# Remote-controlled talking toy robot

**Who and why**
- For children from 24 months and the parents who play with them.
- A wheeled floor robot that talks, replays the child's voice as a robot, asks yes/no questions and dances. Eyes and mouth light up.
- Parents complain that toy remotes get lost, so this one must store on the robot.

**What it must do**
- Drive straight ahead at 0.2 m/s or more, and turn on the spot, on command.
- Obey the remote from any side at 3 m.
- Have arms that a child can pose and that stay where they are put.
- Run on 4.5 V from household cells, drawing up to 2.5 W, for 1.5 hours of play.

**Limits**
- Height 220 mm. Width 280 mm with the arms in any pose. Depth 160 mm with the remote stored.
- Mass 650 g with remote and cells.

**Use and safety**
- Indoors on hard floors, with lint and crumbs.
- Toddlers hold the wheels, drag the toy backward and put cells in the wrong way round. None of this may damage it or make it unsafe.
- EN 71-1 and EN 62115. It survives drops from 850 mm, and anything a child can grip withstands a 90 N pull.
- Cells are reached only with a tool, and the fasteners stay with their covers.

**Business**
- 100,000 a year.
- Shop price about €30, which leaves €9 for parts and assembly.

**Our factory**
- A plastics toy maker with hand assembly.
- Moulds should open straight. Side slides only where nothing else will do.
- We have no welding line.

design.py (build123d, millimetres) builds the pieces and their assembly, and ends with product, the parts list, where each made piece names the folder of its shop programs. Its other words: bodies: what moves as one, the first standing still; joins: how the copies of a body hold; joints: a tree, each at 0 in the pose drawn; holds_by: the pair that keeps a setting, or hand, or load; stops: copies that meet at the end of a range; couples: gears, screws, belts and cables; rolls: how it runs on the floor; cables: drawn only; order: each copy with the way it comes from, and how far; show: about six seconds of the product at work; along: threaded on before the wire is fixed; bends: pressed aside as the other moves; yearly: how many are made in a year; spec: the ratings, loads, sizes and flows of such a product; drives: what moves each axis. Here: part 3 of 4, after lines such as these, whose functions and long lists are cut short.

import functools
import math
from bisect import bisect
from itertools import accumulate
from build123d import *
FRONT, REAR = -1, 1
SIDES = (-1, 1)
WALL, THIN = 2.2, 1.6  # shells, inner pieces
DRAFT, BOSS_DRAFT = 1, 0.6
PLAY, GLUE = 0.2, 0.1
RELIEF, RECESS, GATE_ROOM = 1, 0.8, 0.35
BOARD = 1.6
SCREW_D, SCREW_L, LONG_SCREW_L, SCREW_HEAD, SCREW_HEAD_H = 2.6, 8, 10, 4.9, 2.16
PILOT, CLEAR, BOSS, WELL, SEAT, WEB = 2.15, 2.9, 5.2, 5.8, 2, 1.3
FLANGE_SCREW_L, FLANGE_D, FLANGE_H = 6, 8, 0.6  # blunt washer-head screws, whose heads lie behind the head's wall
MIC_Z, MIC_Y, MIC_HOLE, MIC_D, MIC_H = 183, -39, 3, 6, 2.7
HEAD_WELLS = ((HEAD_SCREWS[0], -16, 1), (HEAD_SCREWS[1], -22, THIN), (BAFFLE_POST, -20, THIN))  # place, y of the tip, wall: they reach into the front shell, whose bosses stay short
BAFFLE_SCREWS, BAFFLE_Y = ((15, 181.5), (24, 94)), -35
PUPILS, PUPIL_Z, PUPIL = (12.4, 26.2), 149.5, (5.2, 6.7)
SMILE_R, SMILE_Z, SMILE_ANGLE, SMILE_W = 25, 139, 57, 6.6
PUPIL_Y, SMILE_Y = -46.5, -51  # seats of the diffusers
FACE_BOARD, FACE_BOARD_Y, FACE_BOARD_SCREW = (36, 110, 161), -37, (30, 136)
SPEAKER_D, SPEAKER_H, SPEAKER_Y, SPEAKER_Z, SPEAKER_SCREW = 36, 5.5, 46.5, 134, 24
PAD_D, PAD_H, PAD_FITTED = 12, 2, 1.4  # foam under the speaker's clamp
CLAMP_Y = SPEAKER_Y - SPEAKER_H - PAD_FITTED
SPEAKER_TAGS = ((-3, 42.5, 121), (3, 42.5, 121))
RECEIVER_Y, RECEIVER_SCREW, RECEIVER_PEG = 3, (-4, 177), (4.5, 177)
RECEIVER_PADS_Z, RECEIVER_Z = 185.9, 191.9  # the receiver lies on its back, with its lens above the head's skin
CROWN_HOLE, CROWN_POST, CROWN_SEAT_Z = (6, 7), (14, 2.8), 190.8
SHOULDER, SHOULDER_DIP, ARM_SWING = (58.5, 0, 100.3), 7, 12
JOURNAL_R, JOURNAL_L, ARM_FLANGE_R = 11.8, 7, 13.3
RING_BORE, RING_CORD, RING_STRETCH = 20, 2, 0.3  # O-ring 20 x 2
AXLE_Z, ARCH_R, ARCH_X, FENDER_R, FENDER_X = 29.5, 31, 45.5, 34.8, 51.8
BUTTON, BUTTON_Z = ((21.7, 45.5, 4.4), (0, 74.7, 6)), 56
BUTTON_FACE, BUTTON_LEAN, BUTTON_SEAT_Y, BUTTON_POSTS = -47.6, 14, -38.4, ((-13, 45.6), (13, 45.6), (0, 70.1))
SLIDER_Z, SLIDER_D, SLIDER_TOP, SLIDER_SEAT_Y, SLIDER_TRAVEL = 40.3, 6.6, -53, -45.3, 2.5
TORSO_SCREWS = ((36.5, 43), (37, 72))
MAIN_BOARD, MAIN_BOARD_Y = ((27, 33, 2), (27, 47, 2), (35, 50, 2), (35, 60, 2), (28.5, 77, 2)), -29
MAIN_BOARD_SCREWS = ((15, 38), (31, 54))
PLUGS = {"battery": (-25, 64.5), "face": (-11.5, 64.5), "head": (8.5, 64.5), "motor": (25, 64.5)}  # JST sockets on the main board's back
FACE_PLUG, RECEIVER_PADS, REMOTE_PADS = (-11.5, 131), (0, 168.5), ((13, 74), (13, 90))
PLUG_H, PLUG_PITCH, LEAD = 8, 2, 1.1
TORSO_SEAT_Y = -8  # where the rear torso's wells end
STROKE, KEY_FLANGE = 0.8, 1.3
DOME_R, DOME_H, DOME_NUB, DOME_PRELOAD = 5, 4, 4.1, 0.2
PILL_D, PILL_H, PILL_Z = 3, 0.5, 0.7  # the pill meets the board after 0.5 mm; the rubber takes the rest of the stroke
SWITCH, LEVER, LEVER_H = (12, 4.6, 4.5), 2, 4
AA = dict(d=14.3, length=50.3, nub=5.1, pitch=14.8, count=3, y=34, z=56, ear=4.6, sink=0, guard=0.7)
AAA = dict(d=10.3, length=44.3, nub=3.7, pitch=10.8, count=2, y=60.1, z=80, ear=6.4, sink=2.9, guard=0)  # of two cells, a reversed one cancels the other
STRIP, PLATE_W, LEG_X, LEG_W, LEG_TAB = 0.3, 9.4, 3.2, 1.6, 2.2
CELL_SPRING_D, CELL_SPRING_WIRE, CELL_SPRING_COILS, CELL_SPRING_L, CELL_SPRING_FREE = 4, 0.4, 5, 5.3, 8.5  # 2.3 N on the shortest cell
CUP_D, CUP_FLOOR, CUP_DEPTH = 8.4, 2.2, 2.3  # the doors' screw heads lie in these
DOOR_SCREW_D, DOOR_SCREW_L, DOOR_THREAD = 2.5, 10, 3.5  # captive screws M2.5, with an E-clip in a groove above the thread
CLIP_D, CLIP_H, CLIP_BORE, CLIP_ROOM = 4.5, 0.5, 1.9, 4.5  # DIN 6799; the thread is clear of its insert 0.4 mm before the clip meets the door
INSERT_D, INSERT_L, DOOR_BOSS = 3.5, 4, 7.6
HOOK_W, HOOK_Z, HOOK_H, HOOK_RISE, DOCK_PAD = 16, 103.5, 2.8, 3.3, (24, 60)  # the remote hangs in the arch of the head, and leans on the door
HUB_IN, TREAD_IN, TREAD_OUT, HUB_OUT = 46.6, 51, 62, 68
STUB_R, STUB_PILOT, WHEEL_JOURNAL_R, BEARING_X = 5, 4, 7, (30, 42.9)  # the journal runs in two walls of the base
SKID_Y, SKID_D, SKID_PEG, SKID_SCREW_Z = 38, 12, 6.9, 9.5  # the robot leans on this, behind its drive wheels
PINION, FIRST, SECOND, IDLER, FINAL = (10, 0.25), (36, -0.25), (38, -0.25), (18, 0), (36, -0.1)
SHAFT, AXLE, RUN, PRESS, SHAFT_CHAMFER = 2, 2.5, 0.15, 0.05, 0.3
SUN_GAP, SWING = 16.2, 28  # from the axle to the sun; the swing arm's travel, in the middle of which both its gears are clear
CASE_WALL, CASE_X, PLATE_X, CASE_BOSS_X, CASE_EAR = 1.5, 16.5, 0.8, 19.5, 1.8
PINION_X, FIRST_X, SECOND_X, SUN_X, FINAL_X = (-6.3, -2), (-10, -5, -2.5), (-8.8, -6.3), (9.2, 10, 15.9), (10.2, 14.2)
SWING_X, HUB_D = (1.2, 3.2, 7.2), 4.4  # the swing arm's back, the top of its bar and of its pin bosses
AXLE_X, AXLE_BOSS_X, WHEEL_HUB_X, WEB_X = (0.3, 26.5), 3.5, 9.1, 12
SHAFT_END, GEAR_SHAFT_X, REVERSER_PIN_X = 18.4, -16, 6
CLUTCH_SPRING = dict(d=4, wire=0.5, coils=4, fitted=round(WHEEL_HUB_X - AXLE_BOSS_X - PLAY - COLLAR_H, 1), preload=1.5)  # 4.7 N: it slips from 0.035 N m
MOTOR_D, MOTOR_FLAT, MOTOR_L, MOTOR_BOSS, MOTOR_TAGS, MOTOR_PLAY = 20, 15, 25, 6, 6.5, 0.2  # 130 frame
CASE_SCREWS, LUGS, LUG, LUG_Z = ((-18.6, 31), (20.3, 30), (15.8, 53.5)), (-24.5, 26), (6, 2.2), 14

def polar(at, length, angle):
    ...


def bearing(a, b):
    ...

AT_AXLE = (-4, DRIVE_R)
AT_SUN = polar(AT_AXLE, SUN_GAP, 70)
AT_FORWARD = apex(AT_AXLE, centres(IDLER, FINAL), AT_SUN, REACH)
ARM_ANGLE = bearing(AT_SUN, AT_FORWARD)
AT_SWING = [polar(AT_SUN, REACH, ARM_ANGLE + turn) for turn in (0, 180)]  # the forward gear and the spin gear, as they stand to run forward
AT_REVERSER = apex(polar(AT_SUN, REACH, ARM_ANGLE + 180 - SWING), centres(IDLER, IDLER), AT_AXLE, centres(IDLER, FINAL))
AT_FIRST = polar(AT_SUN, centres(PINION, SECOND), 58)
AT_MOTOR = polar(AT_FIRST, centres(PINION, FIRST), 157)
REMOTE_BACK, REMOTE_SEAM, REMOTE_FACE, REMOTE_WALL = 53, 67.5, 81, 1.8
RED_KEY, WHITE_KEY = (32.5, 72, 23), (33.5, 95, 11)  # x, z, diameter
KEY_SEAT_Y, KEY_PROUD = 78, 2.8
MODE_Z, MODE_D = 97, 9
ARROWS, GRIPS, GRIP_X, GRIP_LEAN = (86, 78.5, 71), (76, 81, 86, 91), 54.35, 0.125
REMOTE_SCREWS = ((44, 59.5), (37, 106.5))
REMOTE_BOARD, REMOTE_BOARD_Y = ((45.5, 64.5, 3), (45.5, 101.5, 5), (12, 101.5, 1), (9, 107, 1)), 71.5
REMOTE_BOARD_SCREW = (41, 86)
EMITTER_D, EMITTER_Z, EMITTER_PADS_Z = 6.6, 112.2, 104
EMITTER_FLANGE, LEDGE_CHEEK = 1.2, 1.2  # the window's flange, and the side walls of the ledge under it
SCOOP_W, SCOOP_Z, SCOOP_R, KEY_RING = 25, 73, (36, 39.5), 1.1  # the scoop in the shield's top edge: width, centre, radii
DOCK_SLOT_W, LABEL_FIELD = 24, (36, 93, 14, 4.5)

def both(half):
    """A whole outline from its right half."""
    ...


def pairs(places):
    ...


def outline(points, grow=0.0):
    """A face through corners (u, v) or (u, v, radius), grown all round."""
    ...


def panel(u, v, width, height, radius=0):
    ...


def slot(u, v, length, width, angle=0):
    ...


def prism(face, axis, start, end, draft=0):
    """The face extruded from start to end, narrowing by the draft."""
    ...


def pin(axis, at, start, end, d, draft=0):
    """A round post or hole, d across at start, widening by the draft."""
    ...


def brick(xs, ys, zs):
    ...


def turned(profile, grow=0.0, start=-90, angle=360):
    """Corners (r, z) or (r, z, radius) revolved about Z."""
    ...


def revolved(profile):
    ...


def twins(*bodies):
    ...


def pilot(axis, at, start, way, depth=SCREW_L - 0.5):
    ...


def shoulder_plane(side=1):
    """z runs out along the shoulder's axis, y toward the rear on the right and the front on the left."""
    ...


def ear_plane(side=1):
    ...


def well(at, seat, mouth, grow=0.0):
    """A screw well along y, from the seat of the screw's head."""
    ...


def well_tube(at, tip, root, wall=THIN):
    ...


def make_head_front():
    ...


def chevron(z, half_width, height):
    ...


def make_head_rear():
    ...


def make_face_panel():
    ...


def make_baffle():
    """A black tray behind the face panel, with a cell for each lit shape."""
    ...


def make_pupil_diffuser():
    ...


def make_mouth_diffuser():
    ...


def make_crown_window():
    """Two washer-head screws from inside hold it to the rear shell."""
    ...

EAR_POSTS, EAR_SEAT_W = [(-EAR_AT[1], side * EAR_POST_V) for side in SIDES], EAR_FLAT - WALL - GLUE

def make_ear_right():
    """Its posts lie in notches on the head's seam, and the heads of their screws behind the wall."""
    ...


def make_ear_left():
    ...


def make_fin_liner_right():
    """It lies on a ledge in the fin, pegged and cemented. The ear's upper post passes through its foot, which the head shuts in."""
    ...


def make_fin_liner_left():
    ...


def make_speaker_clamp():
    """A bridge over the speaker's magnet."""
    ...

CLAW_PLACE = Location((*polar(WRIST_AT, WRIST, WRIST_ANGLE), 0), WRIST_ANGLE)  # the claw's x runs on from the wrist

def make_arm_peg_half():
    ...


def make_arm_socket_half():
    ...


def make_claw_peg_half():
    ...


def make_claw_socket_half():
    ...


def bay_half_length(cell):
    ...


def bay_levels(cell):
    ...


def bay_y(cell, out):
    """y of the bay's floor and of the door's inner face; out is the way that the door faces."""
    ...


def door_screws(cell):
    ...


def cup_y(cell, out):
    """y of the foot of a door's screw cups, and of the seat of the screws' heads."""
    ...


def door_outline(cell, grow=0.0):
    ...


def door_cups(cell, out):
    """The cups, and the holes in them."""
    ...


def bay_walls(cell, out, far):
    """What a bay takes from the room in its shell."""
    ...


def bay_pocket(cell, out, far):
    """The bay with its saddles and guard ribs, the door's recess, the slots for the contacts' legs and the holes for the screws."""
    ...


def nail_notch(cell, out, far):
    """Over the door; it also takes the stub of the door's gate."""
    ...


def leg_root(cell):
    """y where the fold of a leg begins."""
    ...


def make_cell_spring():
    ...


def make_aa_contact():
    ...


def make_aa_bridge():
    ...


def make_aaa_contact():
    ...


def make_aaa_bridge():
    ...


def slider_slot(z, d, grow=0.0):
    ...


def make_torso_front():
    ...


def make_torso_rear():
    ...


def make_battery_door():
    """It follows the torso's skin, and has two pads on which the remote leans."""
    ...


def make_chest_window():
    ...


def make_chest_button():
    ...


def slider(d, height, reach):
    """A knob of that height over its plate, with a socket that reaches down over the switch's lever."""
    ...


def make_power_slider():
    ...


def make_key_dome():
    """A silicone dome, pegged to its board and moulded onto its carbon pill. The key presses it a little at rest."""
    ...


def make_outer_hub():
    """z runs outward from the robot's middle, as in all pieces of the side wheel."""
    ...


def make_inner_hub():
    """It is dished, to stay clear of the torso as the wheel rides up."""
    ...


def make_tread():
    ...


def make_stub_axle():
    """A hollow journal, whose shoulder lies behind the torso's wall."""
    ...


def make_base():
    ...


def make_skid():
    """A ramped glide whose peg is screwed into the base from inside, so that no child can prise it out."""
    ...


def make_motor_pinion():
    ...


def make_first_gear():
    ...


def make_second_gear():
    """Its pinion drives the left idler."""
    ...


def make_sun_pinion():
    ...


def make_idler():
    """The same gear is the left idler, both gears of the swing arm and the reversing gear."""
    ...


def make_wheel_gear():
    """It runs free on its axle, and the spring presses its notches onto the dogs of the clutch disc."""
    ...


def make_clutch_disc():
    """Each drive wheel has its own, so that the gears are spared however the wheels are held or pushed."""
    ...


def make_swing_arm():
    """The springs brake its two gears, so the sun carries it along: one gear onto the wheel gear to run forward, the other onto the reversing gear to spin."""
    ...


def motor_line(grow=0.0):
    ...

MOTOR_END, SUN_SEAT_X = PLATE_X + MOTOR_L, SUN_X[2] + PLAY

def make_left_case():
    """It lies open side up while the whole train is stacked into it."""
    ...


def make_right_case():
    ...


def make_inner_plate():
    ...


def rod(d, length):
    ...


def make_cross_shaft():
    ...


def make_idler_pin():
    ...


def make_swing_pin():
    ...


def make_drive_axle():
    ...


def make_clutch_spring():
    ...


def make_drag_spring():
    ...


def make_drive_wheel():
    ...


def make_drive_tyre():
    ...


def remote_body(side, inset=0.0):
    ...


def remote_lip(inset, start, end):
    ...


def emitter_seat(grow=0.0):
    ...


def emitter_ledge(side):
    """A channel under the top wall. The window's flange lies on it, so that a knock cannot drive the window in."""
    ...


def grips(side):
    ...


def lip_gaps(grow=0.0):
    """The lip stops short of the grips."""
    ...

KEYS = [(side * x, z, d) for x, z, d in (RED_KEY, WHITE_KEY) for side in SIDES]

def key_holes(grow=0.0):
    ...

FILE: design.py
@functools.cache
def make_remote_front():
    with BuildPart() as room:
        add(remote_body(REAR, REMOTE_WALL))
        add([pin("Y", (x, z), KEY_SEAT_Y, 80, d + 3) for x, z, d in KEYS] + [prism(slider_slot(MODE_Z, MODE_D, 1.3), "Y", KEY_SEAT_Y, 80)],
            mode=Mode.SUBTRACT)
        add([pin("Y", at, REMOTE_SEAM, 80, BOSS, BOSS_DRAFT) for at in pairs(REMOTE_SCREWS)]
            + [pin("Y", at, REMOTE_BOARD_Y, 80, BOSS, BOSS_DRAFT) for at in pairs([REMOTE_BOARD_SCREW])], mode=Mode.SUBTRACT)
        add(emitter_ledge(REAR), mode=Mode.SUBTRACT)
    with BuildPart() as shell:
        add(remote_body(REAR))
        add(remote_lip(0.95, REMOTE_SEAM, REMOTE_SEAM - 1.2) - lip_gaps(PLAY))
        add(room.part, mode=Mode.SUBTRACT)
        add(remote_lip(REMOTE_WALL + 0.02, REMOTE_SEAM, REMOTE_SEAM - 2), mode=Mode.SUBTRACT)
        add([*key_holes(), emitter_seat(GLUE), *grips(REAR)], mode=Mode.SUBTRACT)
        add([pin("Y", (x, z), REMOTE_FACE - RECESS, REMOTE_FACE + 1, d + PLAY, math.degrees(math.atan(KEY_RING / RECESS))) for x, z, d in KEYS],
            mode=Mode.SUBTRACT)
        add([prism(chevron(z, 5, 3.5), "Y", REMOTE_FACE - RECESS, 82) for z in ARROWS]
            + [prism(slider_slot(MODE_Z, MODE_D, 1.2), "Y", REMOTE_FACE - RECESS, 82)], mode=Mode.SUBTRACT)
        add([pilot("Y", at, REMOTE_SEAM, 1, 9) for at in pairs(REMOTE_SCREWS)]
            + [pilot("Y", at, REMOTE_BOARD_Y, 1, 7.2) for at in pairs([REMOTE_BOARD_SCREW])], mode=Mode.SUBTRACT)
    return shell.part


AAA_DOOR = bay_y(AAA, FRONT)[1]


def dock_slot():
    height = HOOK_H + HOOK_RISE + 0.9
    return slot(0, HOOK_Z - height / 2, DOCK_SLOT_W, height)


@functools.cache
def make_remote_back():
    with BuildPart() as room:
        add(remote_body(FRONT, REMOTE_WALL))
        add([well_tube(at, REMOTE_SEAM, 50) for at in pairs(REMOTE_SCREWS)] + bay_walls(AAA, FRONT, 50), mode=Mode.SUBTRACT)
        add(emitter_ledge(FRONT), mode=Mode.SUBTRACT)
    with BuildPart() as shell:
        add(remote_body(FRONT))
        add(remote_lip(0.85, REMOTE_SEAM, REMOTE_SEAM - 1.4) - remote_lip(REMOTE_WALL + 0.15, REMOTE_SEAM + 1, REMOTE_SEAM - 2) - lip_gaps(),
            mode=Mode.SUBTRACT)
        add(room.part, mode=Mode.SUBTRACT)
        for x, z, _ in KEYS:  # a post bears the board under each key
            add(pin("Y", (x, z), REMOTE_BOARD_Y - BOARD, REMOTE_BACK + 1, 4.4, BOSS_DRAFT))
            add(pilot("Y", (x, z), REMOTE_BOARD_Y - BOARD, -1, REMOTE_BOARD_Y - BOARD - REMOTE_BACK - REMOTE_WALL), mode=Mode.SUBTRACT)
        add([bay_pocket(AAA, FRONT, 50), nail_notch(AAA, FRONT, 50), prism(dock_slot(), "Y", 50, 55), emitter_seat(GLUE), *grips(FRONT),
             prism(panel(*LABEL_FIELD), "Y", 50, REMOTE_BACK + 0.5)], mode=Mode.SUBTRACT)
        add([hole for at in pairs(REMOTE_SCREWS)
             for hole in (well(at, REMOTE_SEAM - SEAT, 50), pin("Y", at, REMOTE_SEAM, REMOTE_SEAM - SEAT, CLEAR))], mode=Mode.SUBTRACT)
    return shell.part


REMOTE_DOOR_SEAT = AAA_DOOR - THIN


def make_remote_door():
    cups, holes = door_cups(AAA, FRONT)
    with BuildPart() as door:
        add(prism(door_outline(AAA), "Y", AAA_DOOR, REMOTE_DOOR_SEAT))
        add(cups)
        add(holes, mode=Mode.SUBTRACT)
    return door.part


def make_emitter_window():
    """Its flange is shut in on the remote's seam, between the top wall and the ledge."""
    r, f = EMITTER_D / 2, EMITTER_FLANGE
    return revolved([(r - 1.2, -f), (r + f, -f), (r + f, 0), (r, 0), (r - 0.05, 3.4, 1.5), (0, 3.4), (0, 2), (r - 1.3, 2, 0.5)])


def key(d):
    """z = 0 is the face of its flange."""
    top, board = REMOTE_FACE + KEY_PROUD - KEY_SEAT_Y, REMOTE_BOARD_Y - KEY_SEAT_Y
    stem, r = board + DOME_H, d / 2
    with BuildPart() as part:
        add(turned([(0, top), (r - 0.1, top - 0.4, 1.4), (r, 0), (r + 1.4, 0), (r + 1.4, -KEY_FLANGE), (r - 1.4, -KEY_FLANGE), (r - 1.5, top - 1.9),
                    (1.8, top - THIN), (1.7, stem), (0, stem)]))
        add([pin("Z", polar((0, 0), r + 0.5, 90 + k * 120), -KEY_FLANGE, board + STROKE, 1.6) for k in range(3)])
    return part.part


def make_drive_key():
    return key(RED_KEY[2])


def make_answer_key():
    return key(WHITE_KEY[2])


def make_mode_slider():
    return slider(MODE_D, REMOTE_FACE + KEY_PROUD - KEY_SEAT_Y, KEY_SEAT_Y - REMOTE_BOARD_Y - SWITCH[2] - 2 * GLUE)


# ---------------------------------------------------------------- boards, bare: x across, y up as fitted

def bare_board(points, holes):
    with BuildPart() as board:
        extrude(outline(points), BOARD)
        add([pin("Z", at, -1, 3, d) for at, d in holes], mode=Mode.SUBTRACT)
    return board.part


def dome_holes(x, z):
    return [((x, z + side * DOME_NUB), 1.2) for side in SIDES]


MAIN_SHAPE = both(MAIN_BOARD), [(at, CLEAR) for at in pairs(MAIN_BOARD_SCREWS)] + dome_holes(0, BUTTON_Z)
FACE_SHAPE = both([(FACE_BOARD[0], z, 4) for z in FACE_BOARD[1:]]), [(at, CLEAR) for at in pairs([FACE_BOARD_SCREW])]
RECEIVER_SHAPE = [(-8.5, 166, 1), (8.5, 166, 1), (8.5, 188, 1), (-8.5, 188, 1)], [(RECEIVER_SCREW, CLEAR), (RECEIVER_PEG, 2.2)]
REMOTE_SHAPE = both(REMOTE_BOARD), [(at, CLEAR) for at in pairs([REMOTE_BOARD_SCREW])] + [hole for x, z, _ in KEYS for hole in dome_holes(x, z)]


def make_main_board():
    return bare_board(*MAIN_SHAPE)


def make_face_board():
    return bare_board(*FACE_SHAPE)


def make_receiver_board():
    return bare_board(*RECEIVER_SHAPE)


def make_remote_board():
    return bare_board(*REMOTE_SHAPE)


# ---------------------------------------------------------------- bought parts

def pan_head(shank, r=SCREW_HEAD / 2):
    """A screw with a cross recess, from the corners of what lies under its head."""
    with BuildPart() as screw:
        add(turned([*shank, (r, 1.25), (1.65, SCREW_HEAD_H), (0, SCREW_HEAD_H)]))
        add([brick((-a, a), (-b, b), (1, 3)) for a, b in ((1.3, 0.3), (0.3, 1.3))], mode=Mode.SUBTRACT)
    return screw.part


def make_screw(length=SCREW_L):
    r = SCREW_D / 2
    return pan_head([(0, -length), (0.25, -length), (r, 2.08 - length), (r, 0), (SCREW_HEAD / 2, 0)])


def make_flange_screw():
    r, tip = SCREW_D / 2, -FLANGE_SCREW_L
    return pan_head([(0, tip), (r - 0.3, tip), (r, tip + 0.6), (r, 0), (FLANGE_D / 2, 0), (FLANGE_D / 2, FLANGE_H), (SCREW_HEAD / 2, FLANGE_H)])


def make_door_screw():
    r, tip = DOOR_SCREW_D / 2, -DOOR_SCREW_L
    low, high = tip + DOOR_THREAD, tip + DOOR_THREAD + CLIP_H + 0.05
    return pan_head([(0, tip), (r - 0.3, tip), (r, tip + 0.3), (r, low), (CLIP_BORE / 2, low), (CLIP_BORE / 2, high), (r, high), (r, 0),
                     (SCREW_HEAD / 2, 0)])


def make_clip():
    with BuildPart() as clip:
        with BuildSketch():
            Circle(CLIP_D / 2)
            Circle(CLIP_BORE / 2, mode=Mode.SUBTRACT)
            Rectangle(CLIP_D, 1.6, align=(Align.MIN, Align.CENTER), mode=Mode.SUBTRACT)
        extrude(amount=CLIP_H)
    return clip.part


def make_insert():
    return revolved([(DOOR_SCREW_D / 2, -INSERT_L), (INSERT_D / 2, -INSERT_L), (INSERT_D / 2, 0), (DOOR_SCREW_D / 2, 0)])


def cell_body(cell):
    r, top = cell["d"] / 2, cell["length"] - 1.2
    return revolved([(0, 0), (r - 0.4, 0), (r, 0.5), (r, top - 0.5), (r - 0.4, top), (cell["nub"] / 2, top), (cell["nub"] / 2, cell["length"]),
                     (0, cell["length"])])


def make_motor():
    """The shaft leaves along z from the front face at z = 0."""
    with BuildPart() as motor:
        add(prism(motor_line().translate((-AT_MOTOR[0], -AT_MOTOR[1])), "Z", -MOTOR_L, 0))
        add([pin("Z", (0, 0), 0, 1.6, MOTOR_BOSS), pin("Z", (0, 0), -MOTOR_L, -MOTOR_L - 2, 10)])
        add([brick((side * MOTOR_TAGS - 0.2, side * MOTOR_TAGS + 0.2), (-1, 1), (-MOTOR_L, -MOTOR_L - 3)) for side in SIDES])
        add(pin("Z", (0, 0), 2, -MOTOR_L, SHAFT + GLUE), mode=Mode.SUBTRACT)
    return motor.part


def make_motor_shaft():
    return revolved([(0, 0.1 - MOTOR_L), (SHAFT / 2, 0.1 - MOTOR_L), (SHAFT / 2, 9.5), (0, 9.5)])


def make_speaker():
    r = SPEAKER_D / 2
    with BuildPart() as speaker:
        add(turned([(0, 1), (r - 2, 0.4), (r - 2, 0), (r, 0), (r, 2.2), (r - 3, 2.2), (9, 3.4), (9, SPEAKER_H), (0, SPEAKER_H)]))
        add([prism(panel(x, z - SPEAKER_Z, 2, 3), "Z", 2, SPEAKER_Y - y) for x, y, z in SPEAKER_TAGS])
    return speaker.part


def tablet(d, height):
    return revolved([(0, 0), (d / 2, 0), (d / 2, height), (0, height)])


def make_microphone():
    return tablet(MIC_D, MIC_H)


def make_pill():
    return tablet(PILL_D, PILL_H)


def make_receiver():
    """Its legs lie on the board's face at z = 0, and are bent so that the lens looks up, along y."""
    back, legs = RECEIVER_Z - RECEIVER_PADS_Z, [(k * 2.54 - 0.25, k * 2.54 + 0.25) for k in (-1, 0, 1)]
    with BuildPart() as part:
        add([brick((-3, 3), (back, back + 3.4), (1.5, 8.5)), pin("Y", (0, 5.7), back + 3.4, back + 5, 4, -30)])
        add([leg for xs in legs for leg in (brick(xs, (-1.1, back + 1), (0, 0.4)), brick(xs, (back + 0.6, back + 1), (0, 1.5)))])
    return part.part


def make_infrared_led():
    """A 3 mm LED whose legs are bent onto the board; y = 0 is its axis, z = 0 its pads."""
    with BuildPart() as led:
        add(turned([(0, 1.5), (1.9, 1.5), (1.9, 2.5), (1.5, 2.5), (1.5, 6.8, 1.4), (0, 6.8)]))
        add(twins(brick((1, 1.5), (-0.25, 0.25), (0, 1.5)), brick((1, 1.5), (-0.25, REMOTE_BOARD_Y - BOARD - REMOTE_SEAM), (-0.25, 0.25))))
    return led.part


def make_switch():
    length, width, height = SWITCH
    with BuildPart() as body:
        Box(length, width, height, align=(Align.CENTER, Align.CENTER, Align.MIN))
        add(brick((-SLIDER_TRAVEL - LEVER / 2, SLIDER_TRAVEL + LEVER / 2), (-LEVER / 2 - 0.05, LEVER / 2 + 0.05), (1.5, height)), mode=Mode.SUBTRACT)
    return body.part


def make_switch_lever():
    with BuildPart() as lever:
        add(prism(panel(0, 0, LEVER, LEVER), "Z", 1.55, SWITCH[2] + LEVER_H))
    return lever.part


def make_shoulder_ring():
    with BuildPart() as ring:
        Torus(RING_BORE / 2 + RING_STRETCH + RING_CORD / 2, RING_CORD / 2)
    return ring.part


# ---------------------------------------------------------------- places

HOME = Location()


def facing(side, at, y):
    """On (x, z) at that y, with z toward the front or the rear and y up."""
    return Location(Plane((at[0], y, at[1]), x_dir=(-side, 0, 0), z_dir=(0, side, 0)))


def on_shaft(at, phase=0.0, way=1, x=0.0):
    """On the shaft at (y, z), turned by phase, with z along x."""
    return Location(Plane((x, *at), x_dir=(0, *polar((0, 0), 1, phase)), z_dir=(way, 0, 0)))


def meshed(gear, at, phase, other, other_at):
    """The phase at which the other gear meshes with this one."""
    way = bearing(at, other_at)
    return way + 180 + 180 / other[0] - (phase - way) * gear[0] / other[0]


def arm_place(side):
    return shoulder_plane(side).location * Location((0, 0, 0), side * ARM_SWING) * Location(Plane(x_dir=(0, 0, 1), z_dir=(0, 1, 0), origin=(0, 0, 0)))


def contact_place(cell, out, side, z):
    return Location(Plane((side * bay_half_length(cell), cell["y"], z), x_dir=(0, 0, out * side), z_dir=(-side, 0, 0)))


def cell_places(cell):
    """From the lowest cell up, with the plus ends to the right and left in turn."""
    return [on_shaft((cell["y"], z), 0, (-1) ** k, (-1) ** k * (CELL_SPRING_L - cell["length"]) / 2) for k, z in enumerate(bay_levels(cell))]


def spring_places(cell):
    return [place * Location((0, 0, -CELL_SPRING_L)) for place in cell_places(cell)]


FIRST_PHASE = meshed(SECOND, AT_SUN, 0, PINION, AT_FIRST)
SWING_PHASES = [meshed(PINION, AT_SUN, 0, IDLER, at) for at in AT_SWING]
WHEEL_PHASE = meshed(IDLER, AT_FORWARD, SWING_PHASES[0], FINAL, AT_AXLE)
AA_Z, AAA_Z = bay_levels(AA), bay_levels(AAA)
POWER_SWITCH, MODE_SWITCH = facing(FRONT, (0, SLIDER_Z), MAIN_BOARD_Y), facing(REAR, (0, MODE_Z), REMOTE_BOARD_Y)

# Screws, by what they hold
SCREWS = {
    "gearbox": [Location((0, y, LUG_Z + LUG[1])) for y in LUGS],
    "wheels": [on_shaft((0, AXLE_Z), 0, -side, side * HUB_IN) for side in SIDES],
    "main board": [facing(REAR, at, MAIN_BOARD_Y + BOARD) for at in pairs(MAIN_BOARD_SCREWS)],
    "torso": [facing(REAR, at, TORSO_SEAT_Y + SEAT) for at in pairs(TORSO_SCREWS[1:])],
    "skid": [Location((0, SKID_Y, SKID_SCREW_Z))],
    "baffle": [facing(REAR, at, BAFFLE_Y) for at in pairs(BAFFLE_SCREWS)],
    "face board": [facing(REAR, at, FACE_BOARD_Y + BOARD) for at in pairs([FACE_BOARD_SCREW])],
    "speaker": [facing(FRONT, at, CLAMP_Y - THIN) for at in pairs([(SPEAKER_SCREW, SPEAKER_Z)])],
    "receiver": [facing(FRONT, RECEIVER_SCREW, RECEIVER_Y)],
    "head": [facing(REAR, at, tip + SEAT) for place, tip, _ in HEAD_WELLS for at in pairs([place])],
    "remote board": [facing(FRONT, at, REMOTE_BOARD_Y - BOARD) for at in pairs([REMOTE_BOARD_SCREW])],
    "remote": [facing(FRONT, at, REMOTE_SEAM - SEAT) for at in pairs(REMOTE_SCREWS)],
}
LONG_SCREWS = {
    "gear case": [on_shaft(at, x=PLATE_X + CASE_EAR) for at in CASE_SCREWS],
    "base": [facing(REAR, at, TORSO_SEAT_Y + SEAT) for at in pairs(TORSO_SCREWS[:1])],
}
FLANGE_SCREWS = {
    **{f"{hand} ear": [ear_plane(side).location * Location((side * u, v, EAR_SEAT_W), (180, 0, 0)) for u, v in EAR_POSTS]
       for side, hand in zip(SIDES, ("left", "right"))},
    "crown": [Location((*at, CROWN_SEAT_Z - GLUE), (180, 0, 0)) for at in pairs([CROWN_POST])],
}
DOOR_FEET = [facing(out, at, cup_y(cell, out)[0]) for cell, out in ((AA, REAR), (AAA, FRONT)) for at in door_screws(cell)]
DOMES = [facing(FRONT, (0, BUTTON_Z), MAIN_BOARD_Y), *(facing(REAR, (x, z), REMOTE_BOARD_Y) for x, z, _ in KEYS)]

if __name__ == "__main__":
    screw, dome, idler, wheel_gear = make_screw(), make_key_dome(), make_idler(), make_wheel_gear()
    swing_pin, drag_spring, clutch_disc, clutch_spring = make_swing_pin(), make_drag_spring(), make_clutch_disc(), make_clutch_spring()
    drive_axle, drive_wheel, drive_tyre, stub_axle = make_drive_axle(), make_drive_wheel(), make_drive_tyre(), make_stub_axle()
    aa_contact, aa_bridge, aaa_contact, aa_cell, aaa_cell = make_aa_contact(), make_aa_bridge(), make_aaa_contact(), cell_body(AA), cell_body(AAA)
    pupil_diffuser, shoulder_ring, drive_key, answer_key = make_pupil_diffuser(), make_shoulder_ring(), make_drive_key(), make_answer_key()
    switch, switch_lever, pill, cell_spring = make_switch(), make_switch_lever(), make_pill(), make_cell_spring()
    long_screw, flange_screw, door_screw, clip, insert = make_screw(LONG_SCREW_L), make_flange_screw(), make_door_screw(), make_clip(), make_insert()
    wheels = [on_shaft((0, AXLE_Z), 0, side) * Location((0, 0, 0), 90 - 90 * side) for side in SIDES]
    assembly = Compound(children=[
        HOME * make_base(),  # Base-1
        Location((0, SKID_Y, 0)) * make_skid(),  # Skid-1
        HOME * make_inner_plate(),  # Inner plate-1
        HOME * make_left_case(),  # Left gear case-1
        HOME * make_right_case(),  # Right gear case-1
        on_shaft(AT_MOTOR, 0, -1, PLATE_X) * make_motor(),  # Motor-1
        on_shaft(AT_MOTOR, 0, -1, PLATE_X) * make_motor_shaft(),  # Motor shaft-1
        on_shaft(AT_MOTOR, meshed(FIRST, AT_FIRST, FIRST_PHASE, PINION, AT_MOTOR)) * make_motor_pinion(),  # Motor pinion-1
        on_shaft(AT_FIRST, FIRST_PHASE) * make_first_gear(),  # First gear-1
        on_shaft(AT_FIRST, x=GEAR_SHAFT_X) * rod(SHAFT, 16),  # Gear shaft-1
        on_shaft(AT_REVERSER, x=REVERSER_PIN_X) * rod(SHAFT, 12),  # Gear pin-1
        on_shaft(AT_SUN) * make_cross_shaft(),  # Cross shaft-1
        on_shaft(AT_SUN) * make_second_gear(),  # Second gear-1
        on_shaft(AT_SUN) * make_sun_pinion(),  # Sun pinion-1
        on_shaft(AT_SUN, ARM_ANGLE) * make_swing_arm(),  # Swing arm-1
        *[on_shaft(at) * swing_pin for at in AT_SWING],  # Swing pin
        *[on_shaft(at, x=SWING_X[2]) * drag_spring for at in AT_SWING],  # Drag spring
        on_shaft(AT_FORWARD, 0, -1) * make_idler_pin(),  # Idler pin-1
        on_shaft(AT_FORWARD, SWING_PHASES[0], -1) * idler,  # Idler gear-1
        on_shaft(AT_SWING[0], SWING_PHASES[0]) * idler,  # Idler gear-2
        on_shaft(AT_SWING[1], SWING_PHASES[1]) * idler,  # Idler gear-3
        on_shaft(AT_REVERSER, meshed(FINAL, AT_AXLE, WHEEL_PHASE, IDLER, AT_REVERSER)) * idler,  # Idler gear-4
        *[on_shaft(AT_AXLE, WHEEL_PHASE, side) * wheel_gear for side in SIDES],  # Wheel gear
        *[on_shaft(AT_AXLE, WHEEL_PHASE, side) * clutch_disc for side in SIDES],  # Clutch disc
        *[on_shaft(AT_AXLE, 0, side, side * (WHEEL_HUB_X - CLUTCH_SPRING["fitted"])) * clutch_spring for side in SIDES],  # Clutch spring
        *[on_shaft(AT_AXLE, 0, side) * drive_axle for side in SIDES],  # Drive axle
        *[on_shaft(AT_AXLE, 0, side) * drive_wheel for side in SIDES],  # Drive wheel
        *[on_shaft(AT_AXLE, 0, side) * drive_tyre for side in SIDES],  # Drive tyre
        *[place * make_outer_hub() for place in wheels],  # Outer hub
        *[place * make_inner_hub() for place in wheels],  # Inner hub
        *[place * make_tread() for place in wheels],  # Tread
        *[place * stub_axle for place in wheels],  # Stub axle
        HOME * make_torso_front(),  # Front torso-1
        HOME * make_torso_rear(),  # Rear torso-1
        HOME * make_chest_window(),  # Chest window-1
        HOME * make_chest_button(),  # Chest button-1
        facing(FRONT, (0, SLIDER_Z), SLIDER_SEAT_Y + GLUE) * make_power_slider(),  # Power slider-1
        facing(FRONT, (0, 0), MAIN_BOARD_Y + BOARD) * make_main_board(),  # Main board-1
        *[place * switch for place in (POWER_SWITCH, MODE_SWITCH)],  # Slide switch
        *[place * switch_lever for place in (POWER_SWITCH, MODE_SWITCH)],  # Switch lever
        *[place * dome for place in DOMES],  # Key dome
        *[place * Location((0, 0, PILL_Z)) * pill for place in DOMES],  # Carbon pill
        *[contact_place(AA, REAR, side, z) * aa_contact for side, z in zip(SIDES, AA_Z[::2])],  # AA contact
        *[contact_place(AA, REAR, side, AA["z"] - side * AA["pitch"] / 2) * aa_bridge for side in SIDES],  # AA bridge contact
        *[place * cell_spring for place in spring_places(AA) + spring_places(AAA)],  # Cell spring
        *[place * aa_cell for place in cell_places(AA)],  # AA cell
        HOME * make_battery_door(),  # Battery door-1
        HOME * make_head_front(),  # Front head-1
        HOME * make_head_rear(),  # Rear head-1
        HOME * make_face_panel(),  # Face panel-1
        HOME * make_baffle(),  # Light baffle-1
        *[facing(REAR, at, PUPIL_Y) * pupil_diffuser for at in pairs([(x, PUPIL_Z) for x in PUPILS])],  # Pupil diffuser
        facing(REAR, (0, SMILE_Z), SMILE_Y) * make_mouth_diffuser(),  # Mouth diffuser-1
        facing(FRONT, (0, 0), FACE_BOARD_Y + BOARD) * make_face_board(),  # Face board-1
        facing(REAR, (0, MIC_Z), MIC_Y) * make_microphone(),  # Microphone-1
        facing(FRONT, (0, SPEAKER_Z), SPEAKER_Y) * make_speaker(),  # Speaker-1
        facing(FRONT, (0, SPEAKER_Z), CLAMP_Y) * make_speaker_clamp(),  # Speaker clamp-1
        facing(REAR, (0, SPEAKER_Z), CLAMP_Y) * tablet(PAD_D, PAD_H),  # Speaker pad-1
        facing(FRONT, (0, 0), RECEIVER_Y + BOARD) * make_receiver_board(),  # Receiver board-1
        facing(FRONT, (0, RECEIVER_PADS_Z), RECEIVER_Y) * make_receiver(),  # Infrared receiver-1
        HOME * make_crown_window(),  # Crown window-1
        ear_plane(-1).location * make_ear_left(),  # Left ear-1
        ear_plane(1).location * make_ear_right(),  # Right ear-1
        ear_plane(-1).location * make_fin_liner_left(),  # Left fin liner-1
        ear_plane(1).location * make_fin_liner_right(),  # Right fin liner-1
        *[arm_place(side) * make_arm_peg_half() for side in SIDES],  # Arm peg half
        *[arm_place(side) * make_arm_socket_half() for side in SIDES],  # Arm socket half
        *[arm_place(side) * CLAW_PLACE * make_claw_peg_half() for side in SIDES],  # Claw peg half
        *[arm_place(side) * CLAW_PLACE * make_claw_socket_half() for side in SIDES],  # Claw socket half
        *[shoulder_plane(side).offset(-JOURNAL_L / 2).location * shoulder_ring for side in SIDES],  # Shoulder friction ring
        HOME * make_remote_front(),  # Remote front-1
        HOME * make_remote_back(),  # Remote back-1
        HOME * make_remote_door(),  # Remote door-1
        Location((0, REMOTE_SEAM, EMITTER_Z)) * make_emitter_window(),  # Emitter window-1
        *[facing(REAR, key_at[:2], KEY_SEAT_Y) * drive_key for key_at in KEYS[:2]],  # Drive key
        *[facing(REAR, key_at[:2], KEY_SEAT_Y) * answer_key for key_at in KEYS[2:]],  # Answer key
        facing(REAR, (0, MODE_Z), KEY_SEAT_Y - GLUE) * make_mode_slider(),  # Mode slider-1
        facing(REAR, (0, 0), REMOTE_BOARD_Y - BOARD) * make_remote_board(),  # Remote board-1
        Location((0, REMOTE_SEAM, EMITTER_PADS_Z)) * make_infrared_led(),  # Infrared LED-1
        *[contact_place(AAA, FRONT, -1, z) * aaa_contact for z in AAA_Z],  # AAA contact
        contact_place(AAA, FRONT, 1, AAA["z"]) * make_aaa_bridge(),  # AAA bridge contact-1
        *[place * aaa_cell for place in cell_places(AAA)],  # AAA cell
        *[place * Location((0, 0, -CLIP_ROOM)) * insert for place in DOOR_FEET],  # Door insert
        *[place * Location((0, 0, CUP_FLOOR - DOOR_SCREW_L + DOOR_THREAD)) * clip for place in DOOR_FEET],  # Door clip
        *[place * Location((0, 0, CUP_FLOOR)) * door_screw for place in DOOR_FEET],  # Door screw
        *[place * flange_screw for places in FLANGE_SCREWS.values() for place in places],  # Washer-head screw
        *[place * long_screw for place in LONG_SCREWS["gear case"] + LONG_SCREWS["base"]],  # Long screw
        *[place * screw for places in SCREWS.values() for place in places],  # Screw
    ])


# ---------------------------------------------------------------- product

RED, GREY, BLACK, NATURAL = "#e8222f plastic", "#d8dbdb plastic", "#202022 plastic", "#f1efe6 plastic"
ACETAL, CONTACT_STRIP = "acetal (POM)", "steel DC01"
MOTOR = "130 brushed DC motor 4.5 V 1.5 W 7000 rpm with knurled shaft and 100 nF suppression capacitor"
SLIDE_SWITCH = "slide switch 1P3T 1 A 30 V"
MADE = {
    ("ABS", RED): ["Front head", "Rear head", "Front torso", "Rear torso", "Battery door", "Claw peg half", "Claw socket half", "Outer hub",
                   "Inner hub", "Drive key"],
    ("ABS", GREY): ["Left ear", "Right ear", "Chest button", "Power slider", "Answer key", "Mode slider"],
    ("ABS", BLACK): ["Base", "Arm peg half", "Arm socket half", "Light baffle", "Remote front", "Remote back", "Remote door"],
    ("ABS", "#55585a plastic"): ["Left fin liner", "Right fin liner"],
    ("ABS", NATURAL): ["Speaker clamp"],
    (ACETAL, NATURAL): ["Left gear case", "Right gear case", "Inner plate", "Motor pinion", "Second gear", "Sun pinion", "Wheel gear", "Swing arm",
                        "Stub axle"],
    (ACETAL, BLACK): ["Skid", "Drive wheel"],
    ("PA6", NATURAL): ["First gear", "Idler gear", "Clutch disc"],
    ("PC", "smoked black clear"): ["Face panel", "Emitter window"],
    ("PC", "#8c1626 plastic"): ["Crown window"],
    ("PC", "dark green clear"): ["Chest window"],
    ("PET", "#a6d408 plastic"): ["Pupil diffuser", "Mouth diffuser"],
    ("TPE", "black rubber"): ["Tread", "Drive tyre"],
    ("silicone", "light grey rubber"): ["Key dome"],
    ("cold-heading steel C10C", "nickel steel"): ["Cross shaft", "Drive axle", "Idler pin", "Swing pin"],
    (CONTACT_STRIP, "nickel steel"): ["AA contact", "AA bridge contact", "AAA contact", "AAA bridge contact"],
    ("stainless steel 304", "stainless steel"): ["Clutch spring", "Drag spring"],
    ("spring steel", "nickel steel"): ["Cell spring"],
    ("FR4", "green plastic"): ["Main board", "Face board", "Receiver board", "Remote board"],
}
PIECES = {name: {"folder": name.lower().replace(" ", "_"), "material": material, "finish": finish,
                 **({"set": True} if material == CONTACT_STRIP else {})} for (material, finish), names in MADE.items() for name in names}

PIECES |= {
    "Screw": {"bought": f"TAPPING {SCREW_D}x{SCREW_L}"},
    "Long screw": {"bought": f"TAPPING {SCREW_D}x{LONG_SCREW_L}"},
    "Washer-head screw": {"bought": f"washer-head tapping screw for plastics {SCREW_D} x {FLANGE_SCREW_L}, head {FLANGE_D} mm", "material": "steel",
                          "finish": "zinc steel", "grams": 0.6,
                          "threads": [{"male": True, "d": SCREW_D, "pitch": -0.9, "from": [0, 0, 0], "to": [0, 0, -FLANGE_SCREW_L]}]},
    "Door screw": {"bought": f"captive pan-head screw M{DOOR_SCREW_D} x {DOOR_SCREW_L} with clip groove", "material": "steel", "finish": "nickel steel",
                   "grams": 0.5,
                   "threads": [{"male": True, "d": DOOR_SCREW_D, "pitch": 0.45, "from": [0, 0, DOOR_THREAD - DOOR_SCREW_L], "to": [0, 0, -DOOR_SCREW_L]}]},
    "Door clip": {"bought": f"DIN6799 {CLIP_BORE}"},
    "Door insert": {"bought": f"INSERT M{DOOR_SCREW_D}x{INSERT_L}"},
    "Carbon pill": {"bought": "conductive rubber contact pill 3 x 0.5 mm", "material": "silicone", "finish": "black rubber", "grams": 0.01},
    "Speaker pad": {"bought": "self-adhesive foam pad 12 x 2 mm", "material": "foam", "finish": "black rubber", "grams": 0.02},
    "Gear shaft": {"bought": "ISO2338 2x16"},
    "Gear pin": {"bought": "ISO2338 2x12"},
    "AA cell": {"bought": "CELL AA"},
    "AAA cell": {"bought": "CELL AAA"},
    "Shoulder friction ring": {"bought": "O-ring 20 x 2 silicone 50 Shore A", "material": "silicone", "finish": "black rubber", "grams": 0.3},  # greased
    "Motor": {"bought": MOTOR, "material": "steel", "finish": "zinc steel", "grams": 16},
    "Motor shaft": {"bought": MOTOR, "material": "steel", "finish": "steel", "grams": 0.9},
    "Slide switch": {"bought": SLIDE_SWITCH, "material": "steel", "finish": "nickel steel", "grams": 0.6},
    "Switch lever": {"bought": SLIDE_SWITCH, "material": ACETAL, "finish": BLACK, "grams": 0.1},
    "Speaker": {"bought": "speaker 36 mm 8 ohm 0.5 W", "material": "steel", "finish": "zinc steel", "grams": 8},
    "Microphone": {"bought": "electret microphone 6 x 2.7 mm", "material": "aluminium", "finish": "aluminium", "grams": 0.3},
    "Infrared LED": {"bought": "infrared LED 3 mm 940 nm 100 mA", "material": "epoxy", "finish": "clear", "grams": 0.1},
    "Infrared receiver": {"bought": "infrared receiver TSOP38238 38 kHz", "material": "epoxy", "finish": BLACK, "grams": 0.3},
}


def screws(use):
    name, uses = next(kind for kind in (("Screw", SCREWS), ("Long screw", LONG_SCREWS), ("Washer-head screw", FLANGE_SCREWS)) if use in kind[1])
    first = sum(len(places) for places in list(uses.values())[:list(uses).index(use)])
    return [f"{name}-{first + k + 1}" for k in range(len(uses[use]))]


def copies(name, *numbers):
    return [f"{name}-{n}" for n in numbers]


def put(names, way=None, travel=30):
    return {"put": [names] if isinstance(names, str) else names, **({"from": list(way), "travel": travel} if way else {})}


def group(name, *steps):
    return {"group": name, "steps": list(steps)}


def hinge(name, at, x=0.0, on="frame", **more):
    return {"name": name, "type": "hinge", "on": on, "moves": name, "at": [x, *at], "axis": [1, 0, 0], **more}


def mesh(follows, drive, gear, driver, between):
    return {"follows": follows, "drive": drive, "ratio": -driver[0] / gear[0], "between": between}


LEFT, RIGHT, FORE, AFT, UP, DOWN = (-1, 0, 0), (1, 0, 0), (0, -1, 0), (0, 1, 0), (0, 0, 1), (0, 0, -1)
HANDS = list(zip(SIDES, ("left", "right"), (1, 2)))
KEY_NAMES = list(zip(("spin key", "forward key", "yes key", "no key"), copies("Drive key", 1, 2) + copies("Answer key", 1, 2),
                     copies("Key dome", 2, 3, 4, 5), KEYS))
ARM_PARTS = ("Arm peg half", "Arm socket half", "Claw peg half", "Claw socket half", "Shoulder friction ring")
RATIO = FIRST[0] * SECOND[0] * FINAL[0] / PINION[0] ** 3
SPRUNG = list(zip(copies("Cell spring", 1, 2, 3, 4, 5),
                  ("AA contact-1", "AA bridge contact-2", "AA bridge contact-1", "AAA contact-1", "AAA bridge contact-1")))
MOTOR_RPM, MOTOR_RATED, EFFICIENCY, MOTOR_PEAK = 7000, 0.001, 0.65, 0.00105  # N m at the motor, rated and at its bridge's limit of 0.35 A
PULL, FIN_GRIP = 90, (28, 40)  # N, the tension test of EN 71-1 on what a child can grip


def arm_steps(side, hand, n):
    across = arm_place(side).z_axis.direction
    return group(f"{hand} arm", group(f"{hand} claw", put(f"Claw socket half-{n}"), put(f"Claw peg half-{n}", across)), put(f"Arm socket half-{n}"),
                 put(f"@{hand} claw", across, 40), put(f"Arm peg half-{n}", across, 40),
                 {"put": [f"Shoulder friction ring-{n}"], "in_place": "opened"})  # it is stretched over the flange


def axle_steps(side, hand, n):
    return group(f"{hand} axle", put(f"Drive axle-{n}"), *(put(f"{name}-{n}", (side, 0, 0)) for name in ("Clutch spring", "Wheel gear", "Clutch disc")))


def ear_steps(side, hand):
    inward = -ear_plane(side).z_dir
    return group(f"{hand} ear", put(f"{hand.title()} ear-1"), put(f"{hand.title()} fin liner-1", inward), put(screws(f"{hand} ear"), inward))


def door_steps(name, way, *numbers):
    return group(name.lower(), put(f"{name}-1"), put(copies("Door screw", *numbers), way), put(copies("Door clip", *numbers), (way[1], 0, 0), 8))


def dome_steps():
    return [group(f"dome {n}", put(f"Carbon pill-{n}"), put(f"Key dome-{n}", FORE if n == 1 else AFT, 10)) for n in range(1, len(DOMES) + 1)]


def spring_steps():
    return [group(f"sprung plate {k + 1}", put(plate), put(spring, way, 10))
            for k, ((spring, plate), way) in enumerate(zip(SPRUNG, (RIGHT, LEFT, RIGHT, RIGHT, LEFT)))]


def wheel_steps(side, hand, n):
    inward = (-side, 0, 0)
    return group(f"{hand} side wheel", put(f"Outer hub-{n}"),
                 *(put(name, inward) for name in (f"Tread-{n}", f"Inner hub-{n}", f"Stub axle-{n}", screws("wheels")[n - 1])))


def lead(colour, *points):
    """A wire on the frame through these points."""
    near = lambda k: Vector(points[min(k + 1, len(points) - 1)]) - Vector(points[max(k - 1, 0)])
    return {"d": LEAD, "finish": f"{colour} plastic", "through": [["frame", list(p), list(near(k).normalized())] for k, p in enumerate(points)]}


def pole(at, k, count):
    return at[0] + (k - (count - 1) / 2) * PLUG_PITCH


def from_plug(name, k, count):
    """The first two points of the lead in that pole of a plug on the main board."""
    return [(pole(PLUGS[name], k, count), MAIN_BOARD_Y + BOARD + rise, PLUGS[name][1]) for rise in (0, PLUG_H)]


def up_the_neck(name, k, count):
    x = pole(PLUGS[name], k, count)
    return [*from_plug(name, k, count), (x, -9, 68.5), (x, -4, 79), (x, -4, 92)]


def leg_end(cell, out, side, z):
    return (side * (bay_half_length(cell) - 2 * STRIP - LEG_TAB / 2), cell["y"] + out * (leg_root(cell) - 2 * STRIP), z)


def leads():
    """Each has a dab of glue beside its soldered end. The cells' leads lie in loops, so that their plug goes in with the rear torso 80 mm off."""
    minus, plus = leg_end(AA, REAR, -1, AA_Z[0] + LEG_X), leg_end(AA, REAR, 1, AA_Z[-1] + LEG_X)
    wires = [lead("red", *from_plug("battery", 0, 2), (-29, -9, 60), (-33, 3, 54), (-33, 14, 57), (-31, 13, 66), (-28, 2, 66), (-23, -3, 59),
                  (-21, 6, 55), (-20, 15, 61), (-11, 18, 68), (12, 11, 72), (plus[0] - 3, 14, plus[2]), plus),
             lead("black", *from_plug("battery", 1, 2), (-24, -9, 68), (-25, 4, 72), (-26, 15, 70), (-26, 19, 61), (-26.5, 11, 51), (-26.5, -4, 53),
                  (-26, -15, 47), (-25, -9, 38), (-24.5, 4, 38), (minus[0], 16, minus[2]), minus)]
    for k, colour in enumerate(("blue", "yellow")):
        x, y, z = MOTOR_END + 2.6, AT_MOTOR[0] + SIDES[k] * MOTOR_TAGS, AT_MOTOR[1] + 1
        wires.append(lead(colour, *from_plug("motor", k, 2), (20 + 2 * k, -8, 66), (15 + 2 * k, 4, 66), (17 + k, 15, 68 - 4 * k), (26, 20, 67 - 5 * k),
                          (33 - k, 12 + 2 * k, 65 - 5 * k), (x + 2 - k, y + 3, z + 15 - 4 * k), (x, y, z + 6), (x, y, z)))
    for k, colour in enumerate(("black", "green", "yellow", "white")):
        x, back = pole(FACE_PLUG, k, 4), FACE_BOARD_Y + BOARD
        wires.append(lead(colour, *up_the_neck("face", k, 4), (x, -8, 112), (x, -17, FACE_PLUG[1] - 2), (x, back + PLUG_H, FACE_PLUG[1]),
                          (x, back, FACE_PLUG[1])))
    for k, colour in enumerate(("white", "black")):
        x = SIDES[k] * 1.3
        wires.append(lead(colour, *up_the_neck("head", k, 7), (x + 2, -8, 140), (x, -19, MIC_Z - 7), (x, MIC_Y + 9, MIC_Z),
                          (x, MIC_Y + MIC_H, MIC_Z)))
    for k, colour in enumerate(("orange", "black", "red")):
        x, z = pole(RECEIVER_PADS, k, 3), RECEIVER_PADS[1]
        wires.append(lead(colour, *up_the_neck("head", k + 2, 7), (x + 12, 2, 112), (x + 26, 14, 130), (x + 20, 8, 148), (x + 5, -8, z - 12),
                          (x, RECEIVER_Y - 8, z - 2), (x, RECEIVER_Y, z)))
    for k, (colour, (x, y, z)) in enumerate(zip(("brown", "grey"), SPEAKER_TAGS)):
        wires.append(lead(colour, *up_the_neck("head", k + 5, 7), (x + 18, 4, 104), (x + 24, 18, 114), (x + 12, 22, 128), (x + 1, 28, z + 1),
                          (x, y - 6, z), (x, y, z)))
    for colour, level, way, (x, z) in zip(("black", "red"), AAA_Z, SIDES, REMOTE_PADS):
        start, y = leg_end(AAA, FRONT, -1, level + way * LEG_X), REMOTE_BOARD_Y - BOARD - LEAD / 2 - GLUE
        loop = [(x - 20, z - 7), *(polar((x + 7, z - 5), 5, angle) for angle in range(-90, 91, 45))]
        wires.append(lead(colour, start, (start[0] + 6, y - 0.1, start[2] - 2), *((u, y - 0.6, v) for u, v in loop), (x, y, z)))
    return wires


product = {
    "name": "Remote-controlled talking toy robot",
    "yearly": 100000,
    "pieces": PIECES,
    "bodies": {
        "frame": ["Base-1"],
        "motor rotor": ["Motor shaft-1", "Motor pinion-1"],
        "first gear": ["First gear-1"],
        "cross shaft": ["Cross shaft-1", "Second gear-1", "Sun pinion-1"],
        "left idler": ["Idler gear-1"],
        "swing arm": ["Swing arm-1", *copies("Swing pin", 1, 2), *copies("Drag spring", 1, 2)],
        "forward gear": ["Idler gear-2"],
        "spin gear": ["Idler gear-3"],
        "reversing gear": ["Idler gear-4"],
        **{f"{hand} drive wheel": [f"{name}-{n}" for name in ("Wheel gear", "Clutch disc", "Clutch spring", "Drive axle", "Drive wheel", "Drive tyre")]
           for _, hand, n in HANDS},  # the wheel gear slips on its disc when the wheel is forced; a wheel that is only held stalls the motor
        **{f"{hand} side wheel": [f"{name}-{n}" for name in ("Outer hub", "Inner hub", "Tread", "Stub axle")] + [screws("wheels")[n - 1]]
           for _, hand, n in HANDS},
        **{f"{hand} arm": [f"{name}-{n}" for name in ARM_PARTS] for _, hand, n in HANDS},
        "chest button": ["Chest button-1"],
        "power slider": ["Power slider-1", "Switch lever-1"],
        "mode slider": ["Mode slider-1", "Switch lever-2"],
        **{name: [key_copy] for name, key_copy, _, _ in KEY_NAMES},
    },
    "joins": [
        ["Motor pinion-1", "Motor shaft-1", "press"], ["Second gear-1", "Cross shaft-1", "press"], ["Sun pinion-1", "Cross shaft-1", "press"],
        ["Gear shaft-1", "Left gear case-1", "press"], ["Idler pin-1", "Left gear case-1", "press"], ["Gear pin-1", "Inner plate-1", "press"],
        *([copy, "Swing arm-1", "press"] for copy in copies("Swing pin", 1, 2)),
        *([f"{a}-{n}", f"{b}-{n}", how] for n in (1, 2)
          for a, b, how in (("Clutch disc", "Drive axle", "press"), ("Drive wheel", "Drive axle", "press"), ("Drive tyre", "Drive wheel", "press"),
                            ("Arm peg half", "Arm socket half", "glue"), ("Claw peg half", "Claw socket half", "glue"))),
        *([f"Door insert-{n}", "Rear torso-1" if n < 3 else "Remote back-1", "press"] for n in range(1, 5)),  # pressed in hot
        ["Chest window-1", "Front torso-1", "glue"], ["Emitter window-1", "Remote front-1", "glue"], ["Power slider-1", "Switch lever-1", "press"],
        ["Mode slider-1", "Switch lever-2", "press"],
        ["Microphone-1", "Front head-1", "glue"],
        *([f"{hand} fin liner-1", f"{hand} ear-1", "glue"] for hand in ("Left", "Right")),
        *([copy, "Light baffle-1", "glue"] for copy in [*copies("Pupil diffuser", 1, 2, 3, 4), "Mouth diffuser-1"]),
        ["Slide switch-1", "Main board-1", "solder"], ["Slide switch-2", "Remote board-1", "solder"],
        ["Infrared receiver-1", "Receiver board-1", "solder"], ["Infrared LED-1", "Remote board-1", "solder"],
        ["Key dome-1", "Main board-1", "press"], *([dome_copy, "Remote board-1", "press"] for _, _, dome_copy, _ in KEY_NAMES),
        *([f"Key dome-{n}", f"Carbon pill-{n}", "overmould"] for n in range(1, 6)), *([spring, plate, "solder"] for spring, plate in SPRUNG),
        ["Speaker pad-1", "Speaker clamp-1", "glue"],
        ["Remote back-1", "Rear head-1", "rests"],  # the remote hangs on the hook, leans on the door's pads, and is lifted off for use
    ],
    "joints": [
        *(hinge(f"{hand} drive wheel", AT_AXLE, side * CASE_X) for side, hand, _ in HANDS),
        hinge("left idler", AT_FORWARD, -sum(FINAL_X) / 2), hinge("cross shaft", AT_SUN), hinge("first gear", AT_FIRST, FIRST_X[1]),
        hinge("motor rotor", AT_MOTOR),
        hinge("swing arm", AT_SUN, SWING_X[1], range=[-SWING, 0], holds_by="load"),
        *(hinge(name, at, sum(FINAL_X) / 2, on="swing arm") for name, at in zip(("forward gear", "spin gear"), AT_SWING)),
        hinge("reversing gear", AT_REVERSER, sum(FINAL_X) / 2),
        *(hinge(f"{hand} side wheel", (0, AXLE_Z), side * sum(BEARING_X) / 2) for side, hand, _ in HANDS),
        *({"name": f"{hand} shoulder", "type": "hinge", "on": "frame", "moves": f"{hand} arm",
           "at": list(shoulder_plane(side).offset(-JOURNAL_L / 2).origin), "axis": list(shoulder_plane(side).z_dir * -side),
           "holds_by": [f"Shoulder friction ring-{n}", "Front head-1"]} for side, hand, n in HANDS),  # set by hand; the ring rubs in both shells
        {"name": "chest button", "type": "slide", "on": "frame", "moves": "chest button", "at": [0, BUTTON_SEAT_Y, BUTTON_Z], "axis": AFT,
         "range": [0, STROKE]},
        *({"name": name, "type": "slide", "on": "frame", "moves": name, "at": [x, KEY_SEAT_Y, z], "axis": FORE, "range": [0, STROKE]}
          for name, _, _, (x, z, _) in KEY_NAMES),
        *({"name": name, "type": "slide", "on": "frame", "moves": name, "at": at, "axis": RIGHT, "range": [-SLIDER_TRAVEL, SLIDER_TRAVEL],
           "holds_by": [f"Switch lever-{n}", f"Slide switch-{n}"]}
          for name, at, n in (("power slider", [0, SLIDER_SEAT_Y, SLIDER_Z], 1), ("mode slider", [0, KEY_SEAT_Y, MODE_Z], 2))),
    ],
    "stops": [
        *({"joint": "swing arm", "at": at, "between": [copy, "Right gear case-1"]} for at, copy in zip((0, -SWING), copies("Swing pin", 1, 2))),
        *({"joint": name, "at": at, "between": [copy, other]}
          for name, copy, shell, board in [("chest button", "Chest button-1", "Front torso-1", "Main board-1"),
                                           *((*row[:2], "Remote front-1", "Remote board-1") for row in KEY_NAMES)]
          for at, other in ((0, shell), (STROKE, board))),
        *({"joint": name, "at": side * SLIDER_TRAVEL, "between": [f"Switch lever-{n}", f"Slide switch-{n}"]}
          for name, n in (("power slider", 1), ("mode slider", 2)) for side in SIDES),
    ],
    # With the motor reversed the forward gear swings out and the spin gear into the reversing gear: the right wheel still runs forward, and the robot spins.
    "couples": [  # the forward train only
        mesh("left idler", "left drive wheel", IDLER, FINAL, ["Idler gear-1", "Wheel gear-1"]),
        mesh("cross shaft", "left idler", PINION, IDLER, ["Second gear-1", "Idler gear-1"]),
        mesh("first gear", "cross shaft", PINION, SECOND, ["First gear-1", "Second gear-1"]),
        mesh("motor rotor", "first gear", PINION, FIRST, ["Motor pinion-1", "First gear-1"]),
        mesh("forward gear", "cross shaft", IDLER, PINION, ["Idler gear-2", "Sun pinion-1"]),
        mesh("spin gear", "cross shaft", IDLER, PINION, ["Idler gear-3", "Sun pinion-1"]),
        mesh("right drive wheel", "forward gear", FINAL, IDLER, ["Wheel gear-2", "Idler gear-2"]),
        mesh("reversing gear", "right drive wheel", IDLER, FINAL, ["Idler gear-4", "Wheel gear-2"]),
    ],
    # The one motor drives both drive wheels, which share this rating
    "drives": [{"joint": "left drive wheel", "by": ["Motor-1", "Motor shaft-1"], "rated": round(MOTOR_RATED * RATIO * EFFICIENCY, 3),
                "peak": round(MOTOR_PEAK * RATIO * EFFICIENCY, 3), "speed": round(6 * MOTOR_RPM / RATIO)}],
    "rolls": {"along": FORE, "wheels": [[f"{hand} {kind} wheel", f"{tyre}-{n}"] for kind, tyre in (("drive", "Drive tyre"), ("side", "Tread"))
                                        for _, hand, n in HANDS], "driven_by": "left drive wheel"},
    "bends": [["Key dome-1", "Chest button-1"], *([dome_copy, key_copy] for _, key_copy, dome_copy, _ in KEY_NAMES)],
    # Supply: three AA cells, 4.5 V and 0.55 A at most, through the battery plug, a MOSFET against reversed cells, a 1.1 A resettable fuse and the power slider.
    # The bay's guard ribs keep a single reversed cell out of the circuit, so that the other two cannot charge it.
    # 4.5 V rail: motor bridge (motor plug, limited to 0.35 A; the controller lets the motor stop before it reverses it) and speaker amplifier (head plug 6-7, 0.3 A, held to 0.1 A while the motor runs).
    # 3.3 V rail, 0.1 A from a regulator: controller, sound memory, chest LEDs, face LEDs in three groups (face plug), microphone (head plug 1-2) and infrared receiver (head plug 3-5).
    # The power slider is the only stop: at its left end it cuts both rails. There are no brakes, encoders or fans.
    # Remote: two AAA cells, 3 V and 0.1 A, through two soldered leads, a MOSFET against reversed cells, a 0.2 A resettable fuse and the mode slider to the encoder and its infrared LED.
    "cables": leads(),
    "order": [
        *(axle_steps(*hand) for hand in HANDS),
        *(group(f"{hand} drive wheel", put(f"Drive wheel-{n}"), put(f"Drive tyre-{n}", (-side, 0, 0))) for side, hand, n in HANDS),
        group("left idler", put("Idler pin-1"), put("Idler gear-1", LEFT)),
        group("cross shaft", put("Cross shaft-1"), put("Second gear-1", LEFT)),
        *(group(f"swing gear {n}", put(f"Swing pin-{n}"), put(f"Idler gear-{n + 1}", LEFT), put(f"Drag spring-{n}", LEFT)) for n in (1, 2)),
        group("swing arm", put("Swing arm-1"), put("@swing gear 1", RIGHT), put("@swing gear 2", RIGHT)),
        group("plate", put("Inner plate-1"), put(["Motor-1", "Motor shaft-1"], RIGHT), put("Motor pinion-1", LEFT), put("Gear pin-1", RIGHT)),
        group("gearbox", put("Left gear case-1"),  # all is greased and stacked from one side
              *(put(name, RIGHT, 45) for name in ("Gear shaft-1", "@left idler", "@left axle", "@cross shaft", "First gear-1", "@plate", "@right axle",
                                                  "Idler gear-4", "@swing arm", "Sun pinion-1", "Right gear case-1", screws("gear case"))),
              put("@left drive wheel", LEFT), put("@right drive wheel", RIGHT)),
        *(wheel_steps(*hand) for hand in HANDS),
        group("base", put("Base-1"), put("Skid-1", DOWN), put(screws("skid"), UP, 60), put("@gearbox", UP, 60), put(screws("gearbox"), UP, 60),
              put("@left side wheel", LEFT), put("@right side wheel", RIGHT)),
        *(arm_steps(*hand) for hand in HANDS),
        *dome_steps(),  # each is moulded onto its pill, not pushed on
        *spring_steps(),
        group("main board", put("Main board-1"), put(["Slide switch-1", "Switch lever-1"], FORE), put("@dome 1", FORE)),
        group("rear torso", put("Rear torso-1"), put(copies("Door insert", 1, 2), AFT),
              *(put(plate, AFT, 40) for plate in ("AA contact-2", *(f"@sprung plate {n}" for n in (1, 2, 3))))),
        group("baffle", put("Light baffle-1"), put([*copies("Pupil diffuser", 1, 2, 3, 4), "Mouth diffuser-1"], AFT, 40), put("Face board-1", AFT),
              put(screws("face board"), AFT)),
        group("receiver", put("Receiver board-1"), put("Infrared receiver-1", FORE)),
        group("speaker clamp", put("Speaker clamp-1"), put("Speaker pad-1", AFT)),
